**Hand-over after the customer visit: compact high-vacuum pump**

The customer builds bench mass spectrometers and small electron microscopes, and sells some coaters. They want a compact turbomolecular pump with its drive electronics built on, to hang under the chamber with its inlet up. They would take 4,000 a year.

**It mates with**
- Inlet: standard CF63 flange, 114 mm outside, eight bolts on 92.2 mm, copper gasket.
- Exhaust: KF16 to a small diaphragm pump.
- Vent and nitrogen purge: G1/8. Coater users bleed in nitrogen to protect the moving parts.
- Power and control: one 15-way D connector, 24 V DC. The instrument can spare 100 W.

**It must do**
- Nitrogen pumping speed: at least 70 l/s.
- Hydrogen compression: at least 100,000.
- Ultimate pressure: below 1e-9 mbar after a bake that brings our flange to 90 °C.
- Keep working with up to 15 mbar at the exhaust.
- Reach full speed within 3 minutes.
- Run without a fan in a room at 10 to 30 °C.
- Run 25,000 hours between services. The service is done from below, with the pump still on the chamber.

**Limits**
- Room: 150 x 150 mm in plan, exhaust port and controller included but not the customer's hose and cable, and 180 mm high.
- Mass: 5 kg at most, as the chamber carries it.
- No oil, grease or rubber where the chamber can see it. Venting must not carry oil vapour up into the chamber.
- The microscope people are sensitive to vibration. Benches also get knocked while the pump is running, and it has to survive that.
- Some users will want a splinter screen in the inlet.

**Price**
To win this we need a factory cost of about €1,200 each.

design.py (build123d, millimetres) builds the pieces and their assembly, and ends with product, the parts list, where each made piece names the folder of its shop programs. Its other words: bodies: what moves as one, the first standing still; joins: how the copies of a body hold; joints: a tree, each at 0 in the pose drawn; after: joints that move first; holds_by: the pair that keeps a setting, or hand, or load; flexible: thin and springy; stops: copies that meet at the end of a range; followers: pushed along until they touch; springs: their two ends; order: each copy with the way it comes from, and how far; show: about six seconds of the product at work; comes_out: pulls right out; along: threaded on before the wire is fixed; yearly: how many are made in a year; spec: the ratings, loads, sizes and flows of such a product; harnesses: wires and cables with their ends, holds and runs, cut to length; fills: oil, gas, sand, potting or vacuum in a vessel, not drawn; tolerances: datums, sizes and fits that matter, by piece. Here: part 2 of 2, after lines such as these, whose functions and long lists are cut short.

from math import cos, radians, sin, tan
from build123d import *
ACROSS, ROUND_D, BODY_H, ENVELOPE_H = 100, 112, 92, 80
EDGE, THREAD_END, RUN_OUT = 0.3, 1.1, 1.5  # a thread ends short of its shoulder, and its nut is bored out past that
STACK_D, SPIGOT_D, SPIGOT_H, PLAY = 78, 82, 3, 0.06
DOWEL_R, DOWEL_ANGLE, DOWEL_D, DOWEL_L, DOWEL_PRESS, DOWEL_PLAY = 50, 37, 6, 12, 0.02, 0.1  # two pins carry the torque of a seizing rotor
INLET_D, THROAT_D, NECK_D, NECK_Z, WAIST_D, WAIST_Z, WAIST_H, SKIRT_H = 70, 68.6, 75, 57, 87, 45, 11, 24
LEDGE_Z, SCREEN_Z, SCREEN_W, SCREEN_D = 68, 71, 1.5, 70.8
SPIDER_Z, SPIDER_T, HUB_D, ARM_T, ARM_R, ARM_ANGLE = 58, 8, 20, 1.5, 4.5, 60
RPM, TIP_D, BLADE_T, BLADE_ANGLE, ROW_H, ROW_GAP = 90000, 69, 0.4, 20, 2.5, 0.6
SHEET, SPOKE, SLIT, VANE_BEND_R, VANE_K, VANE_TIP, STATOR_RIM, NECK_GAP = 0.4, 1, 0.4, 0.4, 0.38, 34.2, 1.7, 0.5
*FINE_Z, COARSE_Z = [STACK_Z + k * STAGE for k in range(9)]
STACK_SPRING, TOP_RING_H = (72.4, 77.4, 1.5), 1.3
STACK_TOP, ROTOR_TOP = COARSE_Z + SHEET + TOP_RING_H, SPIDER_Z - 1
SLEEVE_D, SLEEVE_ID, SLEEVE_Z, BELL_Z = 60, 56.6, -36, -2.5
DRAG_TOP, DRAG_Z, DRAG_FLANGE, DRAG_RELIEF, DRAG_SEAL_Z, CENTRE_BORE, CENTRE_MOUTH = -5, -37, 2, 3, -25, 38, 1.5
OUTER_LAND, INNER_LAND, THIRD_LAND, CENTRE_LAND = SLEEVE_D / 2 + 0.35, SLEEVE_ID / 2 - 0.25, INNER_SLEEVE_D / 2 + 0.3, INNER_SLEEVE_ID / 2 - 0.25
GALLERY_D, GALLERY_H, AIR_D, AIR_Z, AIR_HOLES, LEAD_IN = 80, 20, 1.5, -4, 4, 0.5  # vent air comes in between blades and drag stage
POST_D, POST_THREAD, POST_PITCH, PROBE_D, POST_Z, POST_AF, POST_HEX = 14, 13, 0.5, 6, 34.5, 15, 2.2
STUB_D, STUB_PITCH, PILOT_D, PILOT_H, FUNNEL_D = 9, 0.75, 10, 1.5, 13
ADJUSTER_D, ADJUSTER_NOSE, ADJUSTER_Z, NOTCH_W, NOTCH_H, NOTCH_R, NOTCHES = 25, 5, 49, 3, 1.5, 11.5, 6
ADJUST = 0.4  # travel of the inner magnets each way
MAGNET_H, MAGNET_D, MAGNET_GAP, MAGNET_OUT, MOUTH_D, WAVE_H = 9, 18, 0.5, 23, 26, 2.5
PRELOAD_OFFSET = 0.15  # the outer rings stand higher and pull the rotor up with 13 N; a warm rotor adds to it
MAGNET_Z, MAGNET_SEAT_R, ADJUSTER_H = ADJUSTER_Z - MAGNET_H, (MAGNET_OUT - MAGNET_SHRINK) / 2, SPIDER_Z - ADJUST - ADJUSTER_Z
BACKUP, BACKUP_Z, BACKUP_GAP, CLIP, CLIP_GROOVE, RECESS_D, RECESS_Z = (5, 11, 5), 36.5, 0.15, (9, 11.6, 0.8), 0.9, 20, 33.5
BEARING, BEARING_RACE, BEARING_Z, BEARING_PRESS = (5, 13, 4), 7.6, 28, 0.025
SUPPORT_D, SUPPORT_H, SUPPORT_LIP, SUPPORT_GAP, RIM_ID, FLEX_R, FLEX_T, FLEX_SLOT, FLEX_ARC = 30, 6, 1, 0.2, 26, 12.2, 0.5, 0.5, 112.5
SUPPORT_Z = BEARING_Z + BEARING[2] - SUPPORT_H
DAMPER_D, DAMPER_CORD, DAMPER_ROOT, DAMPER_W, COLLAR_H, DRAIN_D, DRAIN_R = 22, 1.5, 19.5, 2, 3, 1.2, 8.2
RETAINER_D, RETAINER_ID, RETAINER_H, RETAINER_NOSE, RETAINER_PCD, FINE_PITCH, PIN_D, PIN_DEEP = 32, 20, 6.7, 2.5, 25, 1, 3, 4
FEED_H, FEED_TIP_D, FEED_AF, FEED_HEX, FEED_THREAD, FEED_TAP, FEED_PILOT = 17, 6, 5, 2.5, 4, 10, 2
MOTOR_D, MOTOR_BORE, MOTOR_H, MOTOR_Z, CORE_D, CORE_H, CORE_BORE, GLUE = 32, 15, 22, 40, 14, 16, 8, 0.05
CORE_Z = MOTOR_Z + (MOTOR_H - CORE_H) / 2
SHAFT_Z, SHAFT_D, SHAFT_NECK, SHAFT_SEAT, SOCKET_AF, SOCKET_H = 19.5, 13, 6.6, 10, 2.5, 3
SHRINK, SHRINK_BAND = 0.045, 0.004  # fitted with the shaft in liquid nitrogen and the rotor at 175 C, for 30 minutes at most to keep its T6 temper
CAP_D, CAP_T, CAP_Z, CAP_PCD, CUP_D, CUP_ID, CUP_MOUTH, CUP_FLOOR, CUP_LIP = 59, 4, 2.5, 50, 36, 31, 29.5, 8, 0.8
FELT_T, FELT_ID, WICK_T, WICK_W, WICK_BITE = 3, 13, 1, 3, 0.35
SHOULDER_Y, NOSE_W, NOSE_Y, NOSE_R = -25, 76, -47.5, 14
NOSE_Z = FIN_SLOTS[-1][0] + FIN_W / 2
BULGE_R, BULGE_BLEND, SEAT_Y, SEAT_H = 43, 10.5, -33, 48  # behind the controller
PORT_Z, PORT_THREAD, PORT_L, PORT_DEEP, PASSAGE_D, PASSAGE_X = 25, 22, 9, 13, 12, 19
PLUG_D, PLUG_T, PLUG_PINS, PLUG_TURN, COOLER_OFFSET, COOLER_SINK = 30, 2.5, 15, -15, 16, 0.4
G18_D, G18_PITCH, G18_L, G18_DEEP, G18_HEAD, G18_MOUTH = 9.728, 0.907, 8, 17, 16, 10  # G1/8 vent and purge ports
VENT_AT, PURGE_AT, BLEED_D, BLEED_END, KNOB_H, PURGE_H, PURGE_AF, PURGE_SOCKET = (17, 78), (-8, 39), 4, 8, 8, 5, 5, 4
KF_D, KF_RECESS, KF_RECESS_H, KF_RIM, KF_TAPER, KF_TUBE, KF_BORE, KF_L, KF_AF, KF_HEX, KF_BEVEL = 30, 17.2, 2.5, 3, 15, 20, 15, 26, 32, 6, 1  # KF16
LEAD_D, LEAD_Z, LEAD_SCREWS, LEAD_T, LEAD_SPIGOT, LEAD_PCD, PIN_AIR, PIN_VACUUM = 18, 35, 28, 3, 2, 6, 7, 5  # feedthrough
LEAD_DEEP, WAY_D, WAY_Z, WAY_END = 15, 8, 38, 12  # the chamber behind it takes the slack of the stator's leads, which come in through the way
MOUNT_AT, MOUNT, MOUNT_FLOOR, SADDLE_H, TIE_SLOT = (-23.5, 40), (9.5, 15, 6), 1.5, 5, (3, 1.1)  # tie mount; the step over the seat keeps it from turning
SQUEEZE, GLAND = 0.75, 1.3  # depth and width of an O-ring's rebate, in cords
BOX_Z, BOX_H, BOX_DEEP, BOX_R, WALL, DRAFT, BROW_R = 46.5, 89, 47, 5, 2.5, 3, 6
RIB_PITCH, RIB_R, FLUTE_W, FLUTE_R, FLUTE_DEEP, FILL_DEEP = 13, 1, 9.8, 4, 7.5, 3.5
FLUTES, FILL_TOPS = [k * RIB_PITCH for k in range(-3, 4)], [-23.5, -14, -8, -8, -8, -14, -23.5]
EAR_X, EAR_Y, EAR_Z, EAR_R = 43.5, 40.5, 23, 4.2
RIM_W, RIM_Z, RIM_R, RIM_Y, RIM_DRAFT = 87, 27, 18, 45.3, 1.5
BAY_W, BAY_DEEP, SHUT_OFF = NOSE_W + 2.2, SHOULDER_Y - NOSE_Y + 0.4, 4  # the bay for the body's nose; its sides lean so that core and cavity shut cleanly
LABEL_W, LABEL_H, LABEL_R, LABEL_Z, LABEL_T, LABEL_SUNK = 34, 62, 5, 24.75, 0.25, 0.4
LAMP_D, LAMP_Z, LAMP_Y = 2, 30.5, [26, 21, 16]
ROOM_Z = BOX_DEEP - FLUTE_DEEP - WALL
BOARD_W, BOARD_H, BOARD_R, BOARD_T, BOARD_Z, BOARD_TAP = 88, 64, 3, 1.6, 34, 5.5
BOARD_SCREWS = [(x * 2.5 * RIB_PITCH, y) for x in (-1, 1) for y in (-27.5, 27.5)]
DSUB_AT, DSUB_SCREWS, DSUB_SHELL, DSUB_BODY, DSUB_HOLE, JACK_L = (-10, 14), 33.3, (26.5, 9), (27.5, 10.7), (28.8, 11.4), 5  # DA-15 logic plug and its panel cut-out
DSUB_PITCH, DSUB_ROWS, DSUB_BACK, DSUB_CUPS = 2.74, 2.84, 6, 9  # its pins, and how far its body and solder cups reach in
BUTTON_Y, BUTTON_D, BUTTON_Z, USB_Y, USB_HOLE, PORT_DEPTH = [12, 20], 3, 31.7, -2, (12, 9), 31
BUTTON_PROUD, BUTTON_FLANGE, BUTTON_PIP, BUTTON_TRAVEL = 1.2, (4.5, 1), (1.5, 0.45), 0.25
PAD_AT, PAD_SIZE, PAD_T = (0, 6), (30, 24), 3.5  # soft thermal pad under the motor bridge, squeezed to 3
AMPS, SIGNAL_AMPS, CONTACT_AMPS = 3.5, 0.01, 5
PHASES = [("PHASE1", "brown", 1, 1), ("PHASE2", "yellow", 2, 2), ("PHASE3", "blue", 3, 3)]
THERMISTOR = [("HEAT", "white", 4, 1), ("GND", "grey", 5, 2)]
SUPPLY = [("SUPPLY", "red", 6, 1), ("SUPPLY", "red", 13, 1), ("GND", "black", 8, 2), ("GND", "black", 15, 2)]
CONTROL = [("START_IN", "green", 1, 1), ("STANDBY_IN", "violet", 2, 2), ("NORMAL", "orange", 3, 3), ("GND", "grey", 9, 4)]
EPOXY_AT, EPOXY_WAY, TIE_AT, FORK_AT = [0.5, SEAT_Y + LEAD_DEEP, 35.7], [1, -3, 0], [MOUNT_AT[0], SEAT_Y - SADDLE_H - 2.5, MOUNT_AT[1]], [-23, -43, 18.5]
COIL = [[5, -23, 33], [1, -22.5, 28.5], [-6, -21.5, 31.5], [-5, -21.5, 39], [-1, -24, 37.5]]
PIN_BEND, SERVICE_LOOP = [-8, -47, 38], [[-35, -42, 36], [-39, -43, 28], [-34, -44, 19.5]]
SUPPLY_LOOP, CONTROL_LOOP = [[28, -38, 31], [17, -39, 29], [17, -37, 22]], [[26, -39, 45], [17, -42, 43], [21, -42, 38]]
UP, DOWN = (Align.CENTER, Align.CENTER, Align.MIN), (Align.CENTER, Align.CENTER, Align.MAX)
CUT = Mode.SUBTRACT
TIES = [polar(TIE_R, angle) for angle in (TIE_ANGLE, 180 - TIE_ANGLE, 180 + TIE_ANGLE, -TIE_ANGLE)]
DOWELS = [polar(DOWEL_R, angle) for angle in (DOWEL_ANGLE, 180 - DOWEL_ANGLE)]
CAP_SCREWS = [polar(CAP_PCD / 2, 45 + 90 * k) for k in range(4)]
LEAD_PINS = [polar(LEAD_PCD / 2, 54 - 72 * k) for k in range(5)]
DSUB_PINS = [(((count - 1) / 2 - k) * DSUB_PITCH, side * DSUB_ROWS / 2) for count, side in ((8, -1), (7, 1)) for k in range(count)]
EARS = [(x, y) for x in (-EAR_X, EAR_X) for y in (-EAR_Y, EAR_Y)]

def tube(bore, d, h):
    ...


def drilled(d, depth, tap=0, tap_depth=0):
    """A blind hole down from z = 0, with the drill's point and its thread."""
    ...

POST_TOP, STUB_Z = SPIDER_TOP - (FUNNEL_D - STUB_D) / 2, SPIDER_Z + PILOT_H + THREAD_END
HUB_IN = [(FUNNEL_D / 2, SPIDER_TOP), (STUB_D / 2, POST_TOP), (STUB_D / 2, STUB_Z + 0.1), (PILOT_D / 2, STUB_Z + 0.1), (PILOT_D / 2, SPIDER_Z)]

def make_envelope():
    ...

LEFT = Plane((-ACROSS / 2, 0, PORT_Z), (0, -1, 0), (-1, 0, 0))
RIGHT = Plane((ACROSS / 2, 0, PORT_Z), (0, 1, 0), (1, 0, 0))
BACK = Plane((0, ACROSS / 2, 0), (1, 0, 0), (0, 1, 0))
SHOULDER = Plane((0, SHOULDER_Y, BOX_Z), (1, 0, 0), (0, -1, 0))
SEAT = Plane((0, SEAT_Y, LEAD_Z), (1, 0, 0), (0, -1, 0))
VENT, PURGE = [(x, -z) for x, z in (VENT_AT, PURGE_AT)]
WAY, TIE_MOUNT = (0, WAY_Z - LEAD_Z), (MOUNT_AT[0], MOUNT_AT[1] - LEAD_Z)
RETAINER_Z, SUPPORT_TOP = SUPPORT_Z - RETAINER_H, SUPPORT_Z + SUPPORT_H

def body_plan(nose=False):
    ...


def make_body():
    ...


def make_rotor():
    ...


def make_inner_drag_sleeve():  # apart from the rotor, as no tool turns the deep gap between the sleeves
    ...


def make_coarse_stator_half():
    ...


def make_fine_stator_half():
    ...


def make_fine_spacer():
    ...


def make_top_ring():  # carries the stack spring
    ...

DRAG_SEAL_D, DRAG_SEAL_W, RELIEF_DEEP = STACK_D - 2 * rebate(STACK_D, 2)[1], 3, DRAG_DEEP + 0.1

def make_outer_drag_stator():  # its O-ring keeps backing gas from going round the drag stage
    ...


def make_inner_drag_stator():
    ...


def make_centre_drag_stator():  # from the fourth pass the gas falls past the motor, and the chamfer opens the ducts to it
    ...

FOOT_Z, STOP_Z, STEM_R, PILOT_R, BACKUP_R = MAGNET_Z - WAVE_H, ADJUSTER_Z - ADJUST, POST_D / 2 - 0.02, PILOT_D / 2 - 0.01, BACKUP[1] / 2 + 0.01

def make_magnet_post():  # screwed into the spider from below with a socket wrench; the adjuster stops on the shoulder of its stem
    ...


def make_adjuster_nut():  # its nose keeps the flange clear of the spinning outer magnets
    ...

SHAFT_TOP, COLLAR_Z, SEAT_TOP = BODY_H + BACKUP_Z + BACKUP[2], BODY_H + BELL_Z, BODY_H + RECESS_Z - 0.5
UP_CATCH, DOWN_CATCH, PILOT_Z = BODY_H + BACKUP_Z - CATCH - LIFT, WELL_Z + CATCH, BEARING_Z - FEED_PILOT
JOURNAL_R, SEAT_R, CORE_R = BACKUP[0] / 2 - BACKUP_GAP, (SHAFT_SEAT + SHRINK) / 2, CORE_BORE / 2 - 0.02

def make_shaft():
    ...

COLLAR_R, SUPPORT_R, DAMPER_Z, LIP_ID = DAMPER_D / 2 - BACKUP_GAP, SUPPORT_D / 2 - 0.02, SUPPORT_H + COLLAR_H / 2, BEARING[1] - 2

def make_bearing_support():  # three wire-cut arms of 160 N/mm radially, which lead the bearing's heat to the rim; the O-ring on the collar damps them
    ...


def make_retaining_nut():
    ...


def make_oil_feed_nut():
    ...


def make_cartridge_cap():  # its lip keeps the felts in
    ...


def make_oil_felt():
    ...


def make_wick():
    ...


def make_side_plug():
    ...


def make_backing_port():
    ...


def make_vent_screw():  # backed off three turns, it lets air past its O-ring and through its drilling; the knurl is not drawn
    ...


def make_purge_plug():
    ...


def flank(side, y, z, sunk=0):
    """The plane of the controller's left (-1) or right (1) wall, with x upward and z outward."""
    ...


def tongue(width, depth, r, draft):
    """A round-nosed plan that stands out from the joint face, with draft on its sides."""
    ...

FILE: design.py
def ear_corners(r, z):
    """The four corners from r inside their screws, widening from z outward."""
    with BuildPart() as p:
        with BuildSketch(Plane.XY.offset(z)):
            with GridLocations(2 * (EAR_X + BOX_R), 2 * (EAR_Y + BOX_R), 2, 2):
                RectangleRounded(2 * (BOX_R + r), 2 * (BOX_R + r), r)
        extrude(amount=BOX_DEEP + 1 - z, taper=-DRAFT)
    return p.part


def flute(top):
    """The hollow between two ribs, partly filled from the bottom up to top."""
    with BuildPart() as p:
        with BuildSketch(Plane.XZ.shift_origin((0, 0, BOX_DEEP))) as s:
            with Locations((0, -FLUTE_DEEP)):
                Trapezoid(FLUTE_W + 0.2, FLUTE_DEEP + 1, 90 - 2 * DRAFT, rotation=180, align=(Align.CENTER, Align.MAX))
            fillet(s.vertices().group_by(Axis.Y)[0], FLUTE_R)
            Rectangle(RIB_PITCH - 0.5, 2, align=(Align.CENTER, Align.MIN))
            fillet([v for v in s.vertices() if abs(v.Y) < 0.01 and abs(v.X) < FLUTE_W / 2 + 0.5], RIB_R)
        extrude(amount=BOX_H, both=True)
        with BuildSketch(Plane.YZ) as s:
            Polygon((-BOX_H, 0), (top + 3, 0), (top, BOX_DEEP - FILL_DEEP), (-BOX_H, BOX_DEEP - FILL_DEEP), align=None)
            fillet(s.vertices().group_by(Axis.Y)[-1].sort_by(Axis.X)[-1], RIB_R)
        extrude(amount=RIB_PITCH, both=True, mode=CUT)
        fillet([e for e in p.edges() if abs(e.center().Z - BOX_DEEP + FILL_DEEP) < 0.01 and e.length > FLUTE_W], 0.8)
    return p.part


def housing_outside():
    with BuildPart() as rim:  # the raised lip under the envelope
        extrude(Plane.XZ.offset(-RIM_Y) * tongue(RIM_W, RIM_Z, RIM_R, RIM_DRAFT), 4, taper=-30)
        split(bisect_by=Plane((0, RIM_Y, -2), z_dir=(0, -1, -0.02)))
        split(bisect_by=Plane.XY)
    with BuildPart() as p:
        with BuildSketch():
            RectangleRounded(ACROSS, BOX_H, BOX_R)
        extrude(amount=BOX_DEEP, taper=DRAFT)
        fillet(p.edges().group_by(Axis.Z)[-1], RIB_R)
        with BuildSketch(Plane.YZ) as brow:  # the ribs' ends are rounded off
            Trapezoid(BOX_H + 0.4, BOX_DEEP + 0.2, 90 - DRAFT, align=(Align.CENTER, Align.MIN))
            fillet(brow.vertices().group_by(Axis.Y)[-1], BROW_R)
        extrude(amount=ACROSS, both=True, mode=Mode.INTERSECT)
        add(rim.part)
        for x, top in zip(FLUTES, FILL_TOPS):
            with Locations((x, 0)):
                add(flute(top), mode=CUT)
        add(ear_corners(EAR_R, EAR_Z), mode=CUT)
    return p.part


def housing_room():
    with BuildPart() as p:
        with BuildSketch():
            RectangleRounded(ACROSS - 2 * WALL, BOX_H - 2 * WALL, BOX_R)
        extrude(amount=ROOM_Z, taper=DRAFT)
        fillet(p.edges().group_by(Axis.Z)[-1], 1)
        with BuildSketch(Plane.XY.offset(ROOM_Z)) as cellar:  # behind the filled ends of the flutes
            for x, top in list(zip(FLUTES, FILL_TOPS))[:3]:
                with Locations((0, top - WALL)):
                    Rectangle(FLUTE_W - 2 * x - 4, top - WALL + BOX_H / 2 - 7, align=(Align.CENTER, Align.MAX))
            fillet(cellar.vertices(), 2)
        extrude(amount=FLUTE_DEEP - FILL_DEEP, taper=2 * DRAFT)
        fillet(p.edges().group_by(Axis.Z)[-1], 1)
        add(ear_corners(EAR_R + WALL / 2, 0), mode=CUT)
        with Locations(*[(x, y, BOARD_Z) for x, y in BOARD_SCREWS]):
            Cone(3.2, 4.2, BOX_DEEP - BOARD_Z, align=UP, mode=CUT)
        with BuildSketch(Plane.XY.offset(DSUB_AT[1] - 4)):  # ribs that lengthen the threads of the jack screws
            with Locations(*[(ACROSS / 2, DSUB_AT[0] + s * DSUB_SCREWS / 2) for s in (-1, 1)]):
                RectangleRounded(2 * JACK_L - 0.4, 4.6, 1)
        extrude(amount=ROOM_Z, taper=-1, mode=CUT)
        with Locations(*EARS):
            Cone(4.6 / 2, 3.4 / 2, EAR_Z, align=UP)
        extrude(Plane.XZ.offset(-BOX_H) * tongue(BAY_W, BAY_DEEP, NOSE_R, SHUT_OFF), BOX_H - EAR_Y + 10)
        with BuildSketch(Plane.XZ.offset(BOX_H)):  # the bottom wall follows the body
            with Locations((0, SHOULDER_Y + 0.4)):
                add(body_plan(), rotation=180)
            Rectangle(NOSE_W + 1.4, SHOULDER_Y - SEAT_Y + 0.4, align=(Align.CENTER, Align.MIN), mode=Mode.INTERSECT)
        extrude(amount=EAR_Y - BOX_H - 10)
    return p.part


def housing_openings(side, out=1):
    """The label's recess on the left; on the right the openings for the logic plug and USB."""
    with BuildPart() as p:
        if side < 0:
            with BuildSketch(flank(-1, 0, LABEL_Z, LABEL_SUNK)):
                RectangleRounded(LABEL_H + 0.6, LABEL_W + 0.6, LABEL_R + 0.3)
        else:
            with BuildSketch(flank(1, *DSUB_AT, WALL + 0.2)):
                RectangleRounded(*DSUB_HOLE, 2)
            with BuildSketch(flank(1, USB_Y, PORT_DEPTH, WALL + 0.2)):
                RectangleRounded(*USB_HOLE, 2)
        extrude(amount=WALL + out, dir=(side, 0, 0))
    return p.part


def housing_casting():
    with BuildPart() as p:
        add(housing_outside())
        add([housing_room(), housing_openings(-1), housing_openings(1)], mode=CUT)
    return p.part


LAMPS = [flank(-1, y, LAMP_Z, LABEL_SUNK) for y in LAMP_Y]
BUTTONS = [flank(1, y, BUTTON_Z) for y in BUTTON_Y]
JACKS = [flank(1, DSUB_AT[0] + s * DSUB_SCREWS / 2, DSUB_AT[1]) for s in (-1, 1)]


def make_controller_housing():
    with BuildPart() as p:
        add(housing_casting())
        for places, d, depth in ((LAMPS, LAMP_D, WALL + 0.5), (BUTTONS, BUTTON_D, WALL + 0.5), (JACKS, 3, JACK_L)):
            with Locations(*places):
                Hole(d / 2, depth)
        with Locations(*[Pos(x, y, BOARD_Z) * Rot(180, 0, 0) for x, y in BOARD_SCREWS]):
            add(drilled(2.5, BOARD_TAP + 1, 3, BOARD_TAP), mode=CUT)
    return p.part


def make_button():  # its flange keeps it in the wall, and the switch pushes it back out
    with BuildPart() as p:
        with BuildSketch(Plane.XY.offset(-WALL)):
            Circle(BUTTON_D / 2 - 0.1)
        extrude(amount=WALL + BUTTON_PROUD, taper=1)
        fillet(p.edges().sort_by(Axis.Z)[-1], EDGE)
        for d, h in (BUTTON_FLANGE, BUTTON_PIP):
            with BuildSketch(p.faces().sort_by(Axis.Z)[0]):
                Circle(d / 2)
            extrude(amount=h, taper=1)
    return p.part


def label_plan():
    with BuildSketch() as s:
        RectangleRounded(LABEL_H, LABEL_W, LABEL_R)
        with Locations(*[(y, (LABEL_Z - LAMP_Z) / cos(radians(DRAFT))) for y in LAMP_Y]):
            Circle(LAMP_D / 2 + 0.1, mode=CUT)
    return s.sketch


def make_label():
    with BuildPart() as p:
        extrude(label_plan(), LABEL_T)
    return p.part


def make_thermal_pad():
    with BuildPart() as p:
        with BuildSketch():
            RectangleRounded(*PAD_SIZE, 2)
        extrude(amount=PAD_T)
    return p.part


def make_board():
    with BuildPart() as p:
        with BuildSketch():
            RectangleRounded(BOARD_W, BOARD_H, BOARD_R)
            with Locations(*BOARD_SCREWS):
                Circle(3.2 / 2, mode=CUT)
        extrude(amount=BOARD_T)
    return p.part


# Bought parts
def make_screw(d, length, head_d, head_h, key, button=False):
    with BuildPart() as p:
        Cylinder(head_d / 2, head_h, align=UP)
        fillet(p.edges().sort_by(Axis.Z)[-1], head_h * (0.85 if button else 0.1))
        Cylinder(d / 2, length, align=DOWN)
        with BuildSketch(Plane.XY.offset(head_h)):
            RegularPolygon(key / 2, 6, major_radius=False)
        extrude(amount=-0.55 * head_h, mode=CUT)
    return p.part


def make_o_ring(bore, cord):
    with BuildPart() as p:
        Torus((bore + cord) / 2, cord / 2)
    return p.part


def make_snap_ring():
    with BuildPart() as p:
        add(tube(*CLIP))
        Box(CLIP[1], 2, CLIP[2], align=(Align.MIN, Align.CENTER, Align.MIN), mode=CUT)
    return p.part


def make_feedthrough():
    with BuildPart() as p:
        with BuildSketch():
            SlotOverall(LEAD_SCREWS + 8, LEAD_D + 7)
            with GridLocations(LEAD_SCREWS, 0, 2, 1):
                Circle(3.4 / 2, mode=CUT)
        extrude(amount=LEAD_T)
        Cylinder(LEAD_D / 2 - 0.05, LEAD_SPIGOT, align=DOWN)
        with Locations(*[(x, y, PIN_AIR) for x, y in LEAD_PINS]):
            Cylinder(0.5, PIN_AIR + PIN_VACUUM, align=DOWN)
    return p.part


def make_tie_mount():  # the harness lies in its saddle, and the tie runs under that, over the screw's head
    with BuildPart() as p:
        with BuildSketch():
            RectangleRounded(*MOUNT[:2], 2)
        extrude(amount=MOUNT[2])
        with Locations((0, 0, SADDLE_H + MOUNT[0] / 2)):
            Cylinder(MOUNT[0] / 2, MOUNT[0], rotation=(0, 90, 0), mode=CUT)
        with Locations((0, 0, SADDLE_H - 0.7)):
            Box(TIE_SLOT[0], MOUNT[1], TIE_SLOT[1], align=DOWN, mode=CUT)
        with Locations((0, 0, MOUNT[2])):
            CounterBoreHole(3.2 / 2, 6 / 2, MOUNT[2] - MOUNT_FLOOR)
    return p.part


def make_logic_plug():
    with BuildPart() as p:
        with BuildSketch():
            RectangleRounded(39.2, 12.5, 1)
            with GridLocations(DSUB_SCREWS, 0, 2, 1):
                Circle(3.1 / 2, mode=CUT)
        extrude(amount=1)
        with BuildSketch():
            RectangleRounded(*DSUB_BODY, 2)
        extrude(amount=-DSUB_BACK)
        with Locations(*DSUB_PINS):
            Cylinder(0.8, DSUB_CUPS, align=DOWN)
        with BuildSketch(Plane.XY.offset(1)) as shell:
            Trapezoid(*DSUB_SHELL, 80)
            fillet(shell.vertices(), 2.5)
            offset(amount=-0.4, mode=CUT)
            with Locations(*DSUB_PINS):
                Circle(0.5)
        extrude(amount=6)
    return p.part


def make_jack_screw():
    with BuildPart() as p:
        with BuildSketch():
            RegularPolygon(4.75 / 2, 6, major_radius=False)
        extrude(amount=5)
        Cylinder(3 / 2, JACK_L, align=DOWN)
        with Locations((0, 0, 5)):
            Hole(2.85 / 2, 4)
    return p.part


def make_light_pipe():
    with BuildPart() as p:
        with Locations((0, 0, LABEL_T)):
            Cylinder(LAMP_D / 2 + 0.02, WALL, align=DOWN)
    return p.part


def at(z):
    return Pos(0, 0, z)


if __name__ == "__main__":
    joint, box, half_turn, flip = at(BODY_H), SHOULDER.location, Rot(0, 0, 180), Rot(180, 0, 0)
    vent, purge = (BACK.location * Pos(*place) for place in (VENT, PURGE))
    board = box * at(BOARD_Z) * Rot(0, 180, 0)
    coarse_half, fine_half, fine_spacer, button = make_coarse_stator_half(), make_fine_stator_half(), make_fine_spacer(), make_button()
    port_ring, small_ring, felt = make_o_ring(PORT_THREAD, 2), make_o_ring(G18_MOUTH, 1.5), make_oil_felt()
    tie_screw, cap_screw, ear_screw = make_screw(5, 12, 8.5, 5, 4), make_screw(4, 10, 7.6, 2.2, 2.5, True), make_screw(3, 30, 5.5, 3, 2.5)
    lead_screw, board_screw = make_screw(3, 8, 5.5, 3, 2.5), make_screw(3, 6, 5.5, 3, 2.5)
    washer, jack_screw, light_pipe = tube(3.2, 7, 0.5), make_jack_screw(), make_light_pipe()
    dowel = tube(0, DOWEL_D, DOWEL_L)
    WICK_Z = CUP_FLOOR + 2 * FELT_T
    assembly = Compound(children=[
        at(0) * make_body(),  # Body-1
        joint * make_envelope(),  # Envelope-1
        *[Pos(x, y, NOSE_Z) * flip * tie_screw for x, y in TIES],  # Envelope screw
        *[Pos(x, y, BODY_H - DOWEL_L / 2) * dowel for x, y in DOWELS],  # Dowel pin
        at(BODY_H - SQUEEZE) * make_o_ring(SPIGOT_D, 2),  # Envelope seal-1
        joint * make_rotor(),  # Rotor-1
        joint * at(SLEEVE_Z) * make_inner_drag_sleeve(),  # Inner drag sleeve-1
        at(0) * make_shaft(),  # Shaft-1
        *[joint * at(z) * turn * fine_half for z in FINE_Z for turn in (Rot(), half_turn)],  # Fine stator half
        *[joint * at(COARSE_Z) * turn * coarse_half for turn in (Rot(), half_turn)],  # Coarse stator half
        *[joint * at(z + SHEET) * fine_spacer for z in FINE_Z],  # Fine spacer
        joint * at(COARSE_Z + SHEET) * make_top_ring(),  # Top ring-1
        joint * at(STACK_TOP) * tube(*STACK_SPRING),  # Stack spring-1
        joint * at(DRAG_SEAL_Z) * make_o_ring(DRAG_SEAL_D, 2),  # Drag seal-1
        joint * make_outer_drag_stator(),  # Outer drag stator-1
        joint * make_inner_drag_stator(),  # Inner drag stator-1
        joint * make_centre_drag_stator(),  # Centre drag stator-1
        joint * make_magnet_post(),  # Magnet post-1
        joint * at(ADJUSTER_Z) * make_adjuster_nut(),  # Adjuster nut-1
        joint * at(MAGNET_Z) * tube(POST_D, MAGNET_D, MAGNET_H),  # Inner magnets-1
        joint * at(MAGNET_Z + PRELOAD_OFFSET) * tube(MAGNET_D + 2 * MAGNET_GAP, MAGNET_OUT, MAGNET_H),  # Outer magnets-1
        joint * at(FOOT_Z) * tube(POST_D + 0.5, MAGNET_D - 0.5, WAVE_H),  # Magnet spring-1
        joint * at(BACKUP_Z) * tube(*BACKUP),  # Backup bearing-1
        joint * at(BACKUP_Z - CLIP[2]) * make_snap_ring(),  # Snap ring-1
        at(MOTOR_Z) * tube(MOTOR_BORE, MOTOR_D, MOTOR_H),  # Motor stator-1
        at(CORE_Z) * tube(CORE_BORE, CORE_D, CORE_H),  # Motor magnet-1
        at(BEARING_Z) * tube(BEARING[0], BEARING_RACE, BEARING[2]),  # Bearing inner ring-1
        at(BEARING_Z) * tube(BEARING_RACE + 0.1, *BEARING[1:]),  # Bearing outer ring-1
        at(SUPPORT_Z) * make_bearing_support(),  # Bearing support-1
        at(SUPPORT_Z + DAMPER_Z) * make_o_ring(DAMPER_ROOT, DAMPER_CORD),  # Damper ring-1
        at(RETAINER_Z) * make_retaining_nut(),  # Retaining nut-1
        at(BEARING_Z) * make_oil_feed_nut(),  # Oil feed nut-1
        at(CAP_Z) * make_cartridge_cap(),  # Cartridge cap-1
        *[at(z) * felt for z in (CUP_FLOOR, CUP_FLOOR + FELT_T, WICK_Z + WICK_T)],  # Oil felt
        at(WICK_Z) * make_wick(),  # Wick-1
        at(CAP_Z + CAP_T + SQUEEZE) * make_o_ring(CUP_D, 2),  # Cartridge seal-1
        *[Pos(x, y, CAP_Z) * flip * cap_screw for x, y in CAP_SCREWS],  # Cartridge screw
        LEFT.location * Rot(0, 0, -PLUG_TURN) * make_side_plug(),  # Side plug-1
        RIGHT.location * make_backing_port(),  # Backing port-1
        *[face.location * at(-SQUEEZE) * port_ring for face in (LEFT, RIGHT)],  # Port seal
        vent * make_vent_screw(),  # Vent screw-1
        purge * make_purge_plug(),  # Purge plug-1
        SEAT.location * make_feedthrough(),  # Feedthrough-1
        *[place * at(-0.75 * SQUEEZE) * small_ring for place in (vent, purge)],  # Small seal
        SEAT.location * at(-0.75 * SQUEEZE) * make_o_ring(LEAD_D, 1.5),  # Feedthrough seal-1
        *[SEAT.location * Pos(s * LEAD_SCREWS / 2, 0, LEAD_T) * lead_screw for s in (-1, 1)],  # Feedthrough screw
        SEAT.location * Pos(*TIE_MOUNT) * make_tie_mount(),  # Tie mount-1
        SEAT.location * Pos(*TIE_MOUNT, MOUNT_FLOOR) * make_screw(3, 8, 5.7, 1.65, 2, True),  # Tie mount screw-1
        box * make_controller_housing(),  # Controller housing-1
        *[box * Pos(x, y, EAR_Z) * washer for x, y in EARS],  # Washer
        *[box * Pos(x, y, EAR_Z + 0.5) * ear_screw for x, y in EARS],  # Controller screw
        box * flank(-1, 0, LABEL_Z, LABEL_SUNK).location * make_label(),  # Label-1
        *[box * lamp.location * light_pipe for lamp in LAMPS],  # Light pipe
        *[box * place.location * button for place in BUTTONS],  # Button
        board * make_board(),  # Board-1
        *[board * Pos(x, y, BOARD_T) * board_screw for x, y in BOARD_SCREWS],  # Board screw
        box * Pos(*PAD_AT, ROOM_Z - PAD_T) * make_thermal_pad(),  # Thermal pad-1
        box * flank(1, *DSUB_AT).location * make_logic_plug(),  # Logic plug-1
        *[box * jack.location * at(1) * jack_screw for jack in JACKS],  # Jack screw
    ])


def made(name, material, finish, **more):
    return {name: {"folder": name.lower().replace(" ", "_"), "material": material, "finish": finish, **more}}


def thread(male, d, pitch, z0, z1, threads=()):
    return {"threads": [{"male": male, "d": d, "pitch": pitch, "from": [0, 0, z0], "to": [0, 0, z1]}, *threads]}


def copies(name, count):
    return [f"{name}-{k + 1}" for k in range(count)]


def put(names, way, travel):
    return {"put": [names] if isinstance(names, str) else names, "from": list(way), "travel": travel}


def soldered(copy, plane, places, z, way, table):
    """A harness's end on those pins of a connector that the table names; their tips lie z from its plane."""
    tips = {str(pin): plane.from_local_coords((*places[pin - 1], z)) for _, _, pin, _ in table}
    return {"on": copy, "by": "solder", "at": list(sum(tips.values(), Vector()) / len(tips)), "out": list(way),
            "pins": {pin: list(tip) for pin, tip in tips.items()}, "amps": CONTACT_AMPS}


def header(ref):
    return {"board": "Board-1", "ref": ref}


def wires(table, start, end, kind, amps):
    return [[net, f"{start}.{a}", f"{end}.{b}", f"{kind} {colour}", amps] for net, colour, a, b in table]


ABOVE, BELOW, FRONT, BEHIND, EAST, WEST = (0, 0, 1), (0, 0, -1), (0, -1, 0), (0, 1, 0), (1, 0, 0), (-1, 0, 0)
STEEL, ALLOY, ALUMINIUM = "stainless steel", "aluminium 6061-T6", "aluminium"
SEAL, SPRING = {"material": "rubber FKM", "finish": "black rubber"}, {"material": "stainless spring steel 301", "finish": STEEL}
LEFTWARD, RIGHTWARD = (tuple(flank(side, 0, 0).z_dir.rotate(Axis.X, 90)) for side in (-1, 1))
INWARD = [-v for v in RIGHTWARD]
STAGES = [("Fine", k, f"Fine spacer-{k + 1}") for k in range(len(FINE_Z))] + [("Coarse", 0, "Top ring-1")]
STACKING = [step for kind, k, ring in STAGES for step in (
    put(f"{kind} stator half-{2 * k + 1}", BEHIND, 45), put(f"{kind} stator half-{2 * k + 2}", FRONT, 45), put(ring, ABOVE, 61))]
WETTED = ["Envelope", "Body", "Rotor", "Inner drag sleeve", "Shaft", "Coarse stator half", "Fine stator half", "Fine spacer", "Top ring", "Stack spring",
          "Outer drag stator", "Inner drag stator", "Centre drag stator", "Magnet post", "Adjuster nut", "Magnet spring", "Inner magnets", "Outer magnets",
          "Backup bearing", "Snap ring", "Motor stator", "Motor magnet", "Feedthrough", "Bearing inner ring", "Bearing outer ring", "Bearing support",
          "Damper ring", "Retaining nut", "Oil feed nut", "Cartridge cap", "Oil felt", "Wick", "Backing port", "Side plug", "Vent screw", "Purge plug",
          "Envelope seal", "Drag seal", "Cartridge seal", "Port seal", "Small seal", "Feedthrough seal"]
ADJUST_TURN = 360 * ADJUST / POST_PITCH
MOTOR_LEADS = [(net, colour, pin, pin) for net, colour, pin, _ in PHASES + THERMISTOR]
DSUB = Plane(SHOULDER.location * flank(1, *DSUB_AT).location)

product = {
    "name": "Turbomolecular pump DN63 CF",
    "yearly": 4000,
    "pieces": {
        **made("Body", ALLOY, ALUMINIUM),
        **made("Envelope", "stainless steel 304L", STEEL, **thread(False, STUB_D, STUB_PITCH, HUB_IN[2][1], POST_TOP)),
        **made("Rotor", "aluminium 7075-T6", ALUMINIUM),
        **made("Inner drag sleeve", "aluminium 7075-T6", ALUMINIUM),
        **made("Shaft", "stainless steel 420", STEEL, **thread(True, FEED_THREAD, 0.7, SHAFT_Z, PILOT_Z - THREAD_END)),
        **made("Coarse stator half", "aluminium 5052-H32", ALUMINIUM),
        **made("Fine stator half", "aluminium 5052-H32", ALUMINIUM),
        **made("Fine spacer", ALLOY, ALUMINIUM),
        **made("Top ring", ALLOY, ALUMINIUM),
        **made("Outer drag stator", ALLOY, ALUMINIUM),
        **made("Inner drag stator", ALLOY, ALUMINIUM),
        **made("Centre drag stator", ALLOY, ALUMINIUM),
        **made("Magnet post", "stainless steel 304L", "silver", **thread(True, POST_THREAD, POST_PITCH, SPIDER_Z, STOP_Z + THREAD_END,
                                                                         **thread(True, STUB_D, STUB_PITCH, POST_TOP, STUB_Z))),
        **made("Adjuster nut", "stainless steel 316L", STEEL, **thread(False, POST_THREAD, POST_PITCH, RUN_OUT, ADJUSTER_H)),
        **made("Bearing support", "aluminium 7075-T6", ALUMINIUM),
        **made("Retaining nut", "stainless steel 303", STEEL, **thread(True, RETAINER_D, FINE_PITCH, 0, RETAINER_H - RETAINER_NOSE)),
        **made("Oil feed nut", "stainless steel 303", STEEL, **thread(False, FEED_THREAD, 0.7, -FEED_PILOT - RUN_OUT, -FEED_TAP)),
        **made("Cartridge cap", ALLOY, ALUMINIUM),
        **made("Oil felt", "felt", "white felt"),
        **made("Wick", "felt", "white felt"),
        **made("Side plug", ALLOY, ALUMINIUM, **thread(True, PORT_THREAD, FINE_PITCH, -PORT_L, -2)),
        **made("Backing port", "stainless steel 304L", STEEL, **thread(True, PORT_THREAD, FINE_PITCH, -PORT_L, -2)),
        **made("Vent screw", "stainless steel 303", STEEL, **thread(True, G18_D, G18_PITCH, -G18_L, -2)),
        **made("Purge plug", "stainless steel 303", STEEL, **thread(True, G18_D, G18_PITCH, -G18_L, -2)),
        **made("Controller housing", "aluminium A380", "cast aluminium"),
        **made("Button", "acetal (POM)", "black plastic"),
        **made("Label", "PET", "#c4c4c4 plastic"),
        **made("Thermal pad", "silicone", "grey rubber"),
        **made("Board", "FR4", "green plastic"),
        "Inner magnets": {"bought": "stack of 3 SmCo bearing rings 14 x 18 x 3", "material": "magnet SmCo", "finish": "nickel", "grams": 8},
        "Outer magnets": {"bought": "stack of 3 SmCo bearing rings 19 x 23 x 3, outside ground to h5", "material": "magnet SmCo", "finish": "nickel", "grams": 10},
        "Magnet spring": {"bought": "crest-to-crest wave spring 14.5 x 17.5, free length 4.5, 60 N at 2.5, solid at 1.2", **SPRING, "grams": 1},
        "Stack spring": {"bought": "single-turn wave spring 72.4 x 77.4, free length 3, 250 N at 1.5", **SPRING, "grams": 3},
        "Snap ring": {"bought": "snap ring for an 11 bore, 9 x 11.6 x 0.8", **SPRING, "grams": 0.3, "flexible": True},
        "Backup bearing": {"bought": "BEARING 685", "finish": STEEL},  # a dry vacuum grade, drawn as one ring
        "Bearing inner ring": {"bought": "BEARING 695", "finish": STEEL},  # the size of a P4 hybrid bearing with 0.02 to 0.028 of radial play, rated for the speed
        "Bearing outer ring": {"bought": "BEARING 695", "finish": STEEL},
        "Motor stator": {"bought": "frameless brushless motor stator 32 x 22, three-phase 24 V 80 W 90000 rpm, vacuum potted, with thermistor", "finish": "black plastic", "grams": 80},
        "Motor magnet": {"bought": "sleeved two-pole SmCo rotor magnet 8 x 14 x 16", "material": "magnet SmCo", "finish": STEEL, "grams": 14},
        "Feedthrough": {"bought": "glass-sealed vacuum feedthrough, 5 pins 5 A", "material": "stainless steel 304", "finish": STEEL, "grams": 22},
        "Tie mount": {"bought": "screw-on cable tie mount 15 x 9.5 x 6 for M3, heat-stabilised nylon", "material": "PA6", "finish": "white plastic", "grams": 0.5},
        "Logic plug": {"bought": "D-sub DA-15 panel plug, solder cups, 24 V 5 A", "finish": "nickel", "grams": 8},
        "Jack screw": {"bought": "D-sub jack screw M3 x 5", "finish": "nickel", "grams": 1, **thread(True, 3, 0.5, 0, -JACK_L)},
        "Light pipe": {"bought": "press-in light pipe 2 x 2.5", "material": "PC", "finish": "clear", "grams": 0.01},
        "Envelope seal": {"bought": f"ORING {SPIGOT_D}x2", **SEAL},
        "Drag seal": {"bought": f"ORING {DRAG_SEAL_D:g}x2", **SEAL},
        "Damper ring": {"bought": f"ORING {DAMPER_ROOT:g}x{DAMPER_CORD:g}", **SEAL},
        "Cartridge seal": {"bought": f"ORING {CUP_D}x2", **SEAL},
        "Port seal": {"bought": f"ORING {PORT_THREAD}x2", **SEAL},
        "Small seal": {"bought": f"ORING {G18_MOUTH}x1.5", **SEAL},
        "Feedthrough seal": {"bought": f"ORING {LEAD_D}x1.5", **SEAL},
        "Envelope screw": {"bought": "ISO4762 M5x12", "finish": STEEL},
        "Dowel pin": {"bought": "hardened stainless dowel pin 6 m6 x 12", "material": "stainless steel 420", "finish": STEEL, "grams": 2.7},
        "Cartridge screw": {"bought": "ISO7380 M4x10", "finish": STEEL},
        "Controller screw": {"bought": "ISO4762 M3x30", "finish": STEEL},
        "Feedthrough screw": {"bought": "ISO4762 M3x8", "finish": STEEL},
        "Board screw": {"bought": "ISO4762 M3x6", "finish": STEEL},
        "Tie mount screw": {"bought": "ISO7380 M3x8", "finish": STEEL},
        "Washer": {"bought": "ISO7089 M3", "finish": STEEL}},
    "bodies": {"casing": ["Body-1"],
               "rotor": ["Rotor-1", "Inner drag sleeve-1", "Shaft-1", "Outer magnets-1", "Motor magnet-1", "Bearing inner ring-1", "Oil feed nut-1"],
               "vent": ["Vent screw-1"], "adjuster": ["Adjuster nut-1"], "stack": ["Inner magnets-1"], "slower": ["Button-1"], "faster": ["Button-2"]},
    # The rotor's three press fits are shrink fits; label and thermal pad are self-adhesive
    "joins": [["Shaft-1", "Rotor-1", "press"], ["Outer magnets-1", "Rotor-1", "press"], ["Inner drag sleeve-1", "Rotor-1", "press"],
              ["Motor magnet-1", "Shaft-1", "glue"], ["Motor stator-1", "Body-1", "glue"], ["Snap ring-1", "Magnet post-1", "snap"],
              ["Bearing outer ring-1", "Bearing support-1", "press"], ["Label-1", "Controller housing-1", "glue"], ["Thermal pad-1", "Controller housing-1", "glue"],
              *[[pipe, "Controller housing-1", "press"] for pipe in copies("Light pipe", 3)],
              *[[pin, "Envelope-1", "press"] for pin in copies("Dowel pin", 2)]],

    "tolerances": {  # speed and heat open these seats in aluminium, so they are held close
        "Shaft": {"features": [{"at": [SEAT_R, 0, (COLLAR_Z + SEAT_TOP) / 2], "size": [-SHRINK_BAND, 0]}]},
        "Rotor": {"features": [{"at": [SHAFT_SEAT / 2, 0, (BELL_Z + RECESS_Z) / 2], "size": [0, SHRINK_BAND]},
                               {"at": [MAGNET_SEAT_R, 0, MAGNET_Z + MAGNET_H / 2], "size": "H5"}]},
        "Bearing support": {"features": [{"at": [(BEARING[1] - BEARING_PRESS) / 2, 0, SUPPORT_H - BEARING[2] / 2], "size": "H5"}]},
        # Reamed for the dowel pins
        "Envelope": {"features": [{"at": [x + (DOWEL_D - DOWEL_PRESS) / 2, y, DOWEL_L / 4], "size": "H7"} for x, y in DOWELS]}},
    "joints": [{"name": "spin", "type": "hinge", "on": "casing", "moves": "rotor", "at": [0, 0, BEARING_Z], "axis": list(BELOW)},
               {"name": "vent", "type": "screw", "on": "casing", "moves": "vent", "at": [VENT_AT[0], ACROSS / 2, VENT_AT[1]], "axis": list(BEHIND),
                "pitch": G18_PITCH, "range": [0, 360 * (G18_L / G18_PITCH + 1) // 1], "comes_out": True, "holds_by": ["Small seal-1", "Vent screw-1"]},
               {"name": "preload", "type": "screw", "on": "casing", "moves": "adjuster", "at": [0, 0, BODY_H + ADJUSTER_Z], "axis": list(ABOVE),
                "pitch": POST_PITCH, "range": [-ADJUST_TURN, ADJUST_TURN], "holds_by": ["Inner magnets-1", "Adjuster nut-1"]},
               {"name": "offset", "type": "slide", "on": "casing", "moves": "stack", "at": [0, 0, BODY_H + MAGNET_Z], "axis": list(ABOVE), "range": [-ADJUST, ADJUST]},
               *[{"name": name, "type": "slide", "on": "casing", "moves": name, "at": list((SHOULDER.location * place.location).position), "axis": INWARD,
                  "range": [0, BUTTON_TRAVEL], "holds_by": "hand"} for name, place in zip(("slower", "faster"), BUTTONS)]],
    "followers": [{"joint": "offset", "between": ["Inner magnets-1", "Adjuster nut-1"], "toward": 1}],
    "springs": [{"copy": "Magnet spring-1", "from": ["casing", [0, 0, BODY_H + FOOT_Z]], "to": ["stack", [0, 0, BODY_H + MAGNET_Z]]}],
    "stops": [{"joint": "preload", "at": ADJUST_TURN, "between": ["Adjuster nut-1", "Envelope-1"]},
              {"joint": "preload", "at": -ADJUST_TURN, "between": ["Adjuster nut-1", "Magnet post-1"]}],
    "fills": [{"in": "Cartridge cap-1", "of": "vacuum pump oil", "litres": 0.003}],  # soaked up in the felts
    # Each solder joint has a heat-shrink sleeve, of PTFE in the vacuum, where the flux is washed off first; the sleeves are not drawn
    "harnesses": [
        # Vacuum epoxy in the way keeps the leads off the shaft. The feedthrough is soldered 25 off its seat, and one turn of it coils the slack into the chamber
        {"name": "Stator leads", "after": "Motor stator-1",
         "ends": {"stator": {"on": "Motor stator-1", "by": "lead", "at": [0, -WAY_END, MOTOR_Z], "out": list(BELOW), "row": list(WEST), "pitch": 1.2},
                  "pins": soldered("Feedthrough-1", SEAT, LEAD_PINS, -PIN_VACUUM, BEHIND, MOTOR_LEADS)},
         "holds": {"epoxy": {"by": "glue", "on": "Body-1", "at": EPOXY_AT, "along": EPOXY_WAY}},
         "runs": [["stator", 9, "epoxy", 40, *COIL, "pins"]],
         "wires": wires(MOTOR_LEADS[:3], "stator", "pins", "AWG22 PTFE", AMPS) + wires(MOTOR_LEADS[3:], "stator", "pins", "AWG26 PTFE", SIGNAL_AMPS)},
        # The tie keeps pull off the glass seals; the loop lets the controller be plugged 45 off the body, and folds clear of its rim
        {"name": "Motor harness", "after": "Tie mount screw-1",
         "ends": {"pins": soldered("Feedthrough-1", SEAT, LEAD_PINS, PIN_AIR, FRONT, MOTOR_LEADS), "motor": header("J2"), "thermistor": header("J4")},
         "holds": {"tie": {"tie": "Tie mount-1", "at": TIE_AT, "along": list(WEST)}, "fork": {"at": FORK_AT, "along": list(EAST)}},
         "runs": [["pins", 31, PIN_BEND, "tie"], {"via": ["tie", 46, *SERVICE_LOOP, "fork"], "cover": "braid"},
                  ["fork", 30, "motor"], {"via": ["fork", 25, "thermistor"], "cover": "twisted"}],
         "wires": wires(PHASES, "pins", "motor", "AWG20 silicone", AMPS) + wires(THERMISTOR, "pins", "thermistor", "AWG26 silicone", SIGNAL_AMPS)},
        # Both are soldered to the logic plug on the bench, and their housings go in through its cut-out. Two pins share each pole, and their wires one crimp
        {"name": "Supply leads", "after": "Logic plug-1",
         "ends": {"cups": soldered("Logic plug-1", DSUB, DSUB_PINS, -DSUB_CUPS, INWARD, SUPPLY), "power": header("J1")},
         "runs": [{"via": ["cups", 42, *SUPPLY_LOOP, "power"], "cover": "twisted"}],
         "wires": wires(SUPPLY, "cups", "power", "AWG22 PTFE", AMPS / 2)},
        # Start, standby and at-speed have a 0 V of their own; the plug's other seven pins are free, as the board has no serial or analogue lines
        {"name": "Control leads", "after": "Logic plug-1",
         "ends": {"cups": soldered("Logic plug-1", DSUB, DSUB_PINS, -DSUB_CUPS, INWARD, CONTROL), "logic": header("J3")},
         "runs": [{"via": ["cups", 42, *CONTROL_LOOP, "logic"], "cover": "ties"}],
         "wires": wires(CONTROL, "cups", "logic", "AWG24 PTFE", SIGNAL_AMPS)}],
    "order": [
        {"put": ["Body-1"]},
        put("Motor stator-1", ABOVE, 55), put("Feedthrough seal-1", FRONT, 10), put("Feedthrough-1", FRONT, 25), put(copies("Feedthrough screw", 2), FRONT, 25),
        put("Centre drag stator-1", ABOVE, 45), put("Inner drag stator-1", ABOVE, 45),
        {"group": "drag", "steps": [{"put": ["Outer drag stator-1"]}, put("Drag seal-1", BELOW, 15)]},
        put("@drag", ABOVE, 45),
        {"group": "rotor", "steps": [{"put": ["Shaft-1"]}, put("Rotor-1", ABOVE, 81), put("Outer magnets-1", ABOVE, 20), put("Inner drag sleeve-1", BELOW, 75),
                                     put("Motor magnet-1", BELOW, 45)]},
        put("@rotor", ABOVE, 75),
        {"group": "bearing", "steps": [{"put": ["Bearing support-1"]}, put(["Bearing inner ring-1", "Bearing outer ring-1"], BELOW, 10), put("Damper ring-1", ABOVE, 5)]},
        put("@bearing", BELOW, 40), put("Retaining nut-1", BELOW, 30), put("Oil feed nut-1", BELOW, 30),
        *STACKING, put("Stack spring-1", ABOVE, 15), put("Envelope seal-1", ABOVE, 61),
        {"group": "post", "steps": [{"put": ["Magnet post-1"]}, put("Backup bearing-1", BELOW, 8), put("Snap ring-1", BELOW, 5), put("Magnet spring-1", ABOVE, 30),
                                    put("Inner magnets-1", ABOVE, 30), put("Adjuster nut-1", ABOVE, 18)]},
        {"group": "envelope", "steps": [{"put": ["Envelope-1"]}, put(copies("Dowel pin", 2), BELOW, 15), put("@post", BELOW, 71)]},
        put("@envelope", ABOVE, 66), put(copies("Envelope screw", 4), BELOW, 100),
        {"group": "cartridge", "steps": [{"put": ["Cartridge cap-1"]}, put("Oil felt-1", ABOVE, 15), put("Oil felt-2", ABOVE, 15), put("Wick-1", ABOVE, 10),
                                         put("Oil felt-3", ABOVE, 10), put("Cartridge seal-1", ABOVE, 18)]},
        put("@cartridge", BELOW, 25), put(copies("Cartridge screw", 4), BELOW, 15),
        put("Port seal-1", WEST, 5), put("Side plug-1", WEST, 12), put("Port seal-2", EAST, 5), put("Backing port-1", EAST, 12),
        put(copies("Small seal", 2), BEHIND, 5), put(["Vent screw-1", "Purge plug-1"], BEHIND, 12), put("Tie mount-1", FRONT, 15), put("Tie mount screw-1", FRONT, 15),
        {"group": "controller", "steps": [
            {"put": ["Controller housing-1"]}, put("Thermal pad-1", BEHIND, 40), {"put": copies("Button", 2), "path": [[8 * v for v in INWARD], [0, 40, 0]]},
            put("Board-1", BEHIND, 40), put(copies("Board screw", 4), BEHIND, 40), put(copies("Light pipe", 3), LEFTWARD, 8), put("Label-1", LEFTWARD, 5),
            put("Logic plug-1", RIGHTWARD, 12), put(copies("Jack screw", 2), RIGHTWARD, 10)]},
        put("@controller", FRONT, 45), put(copies("Washer", 4), FRONT, 30), put(copies("Controller screw", 4), FRONT, 60)],
    "show": [{"light": True, "seconds": 0.5}, {"move": {"spin": 2160}, "seconds": 4, "steady": True}, {"move": {"vent": 1080}, "seconds": 1}, {"move": {"vent": 0}, "seconds": 0.5}],
    "spec": {"mates": [["Envelope-1", "CF63 flange", [0, 0, BODY_H + ENVELOPE_H], list(ABOVE)],
                       ["Backing port-1", "KF16 flange", [ACROSS / 2 + KF_L, 0, PORT_Z], list(EAST)]],
             "vacuum": ["Envelope-1", "Body-1"], "mbar": 5e-10, "bake_c": 100, "range_c": [5, 35], "rpm": RPM, "volts": 24, "watts": 80, "grams": 4600,  # ratings; the watts are those of run-up
             "wetted": [f"{name}-1" for name in WETTED], "meets": ["N2", "Ar", "He", "H2"],
             # The first flow's pressure is the highest backing pressure, absolute
             "flows": [{"of": "nitrogen", "bar": 0.018, "in": [INLET_D / 4, 0, BODY_H + SCREEN_Z], "out": [ACROSS / 2 + KF_L - 3, 0, PORT_Z]},
                       {"of": "air", "bar": 1, "in": [VENT_AT[0] - G18_HEAD / 2 - 1, ACROSS / 2 + 1, VENT_AT[1]], "out": [OUTER_LAND + 3, 0, BODY_H + AIR_Z],
                        "open": {"vent": 1080}, "shut": {"vent": 0}}]}}
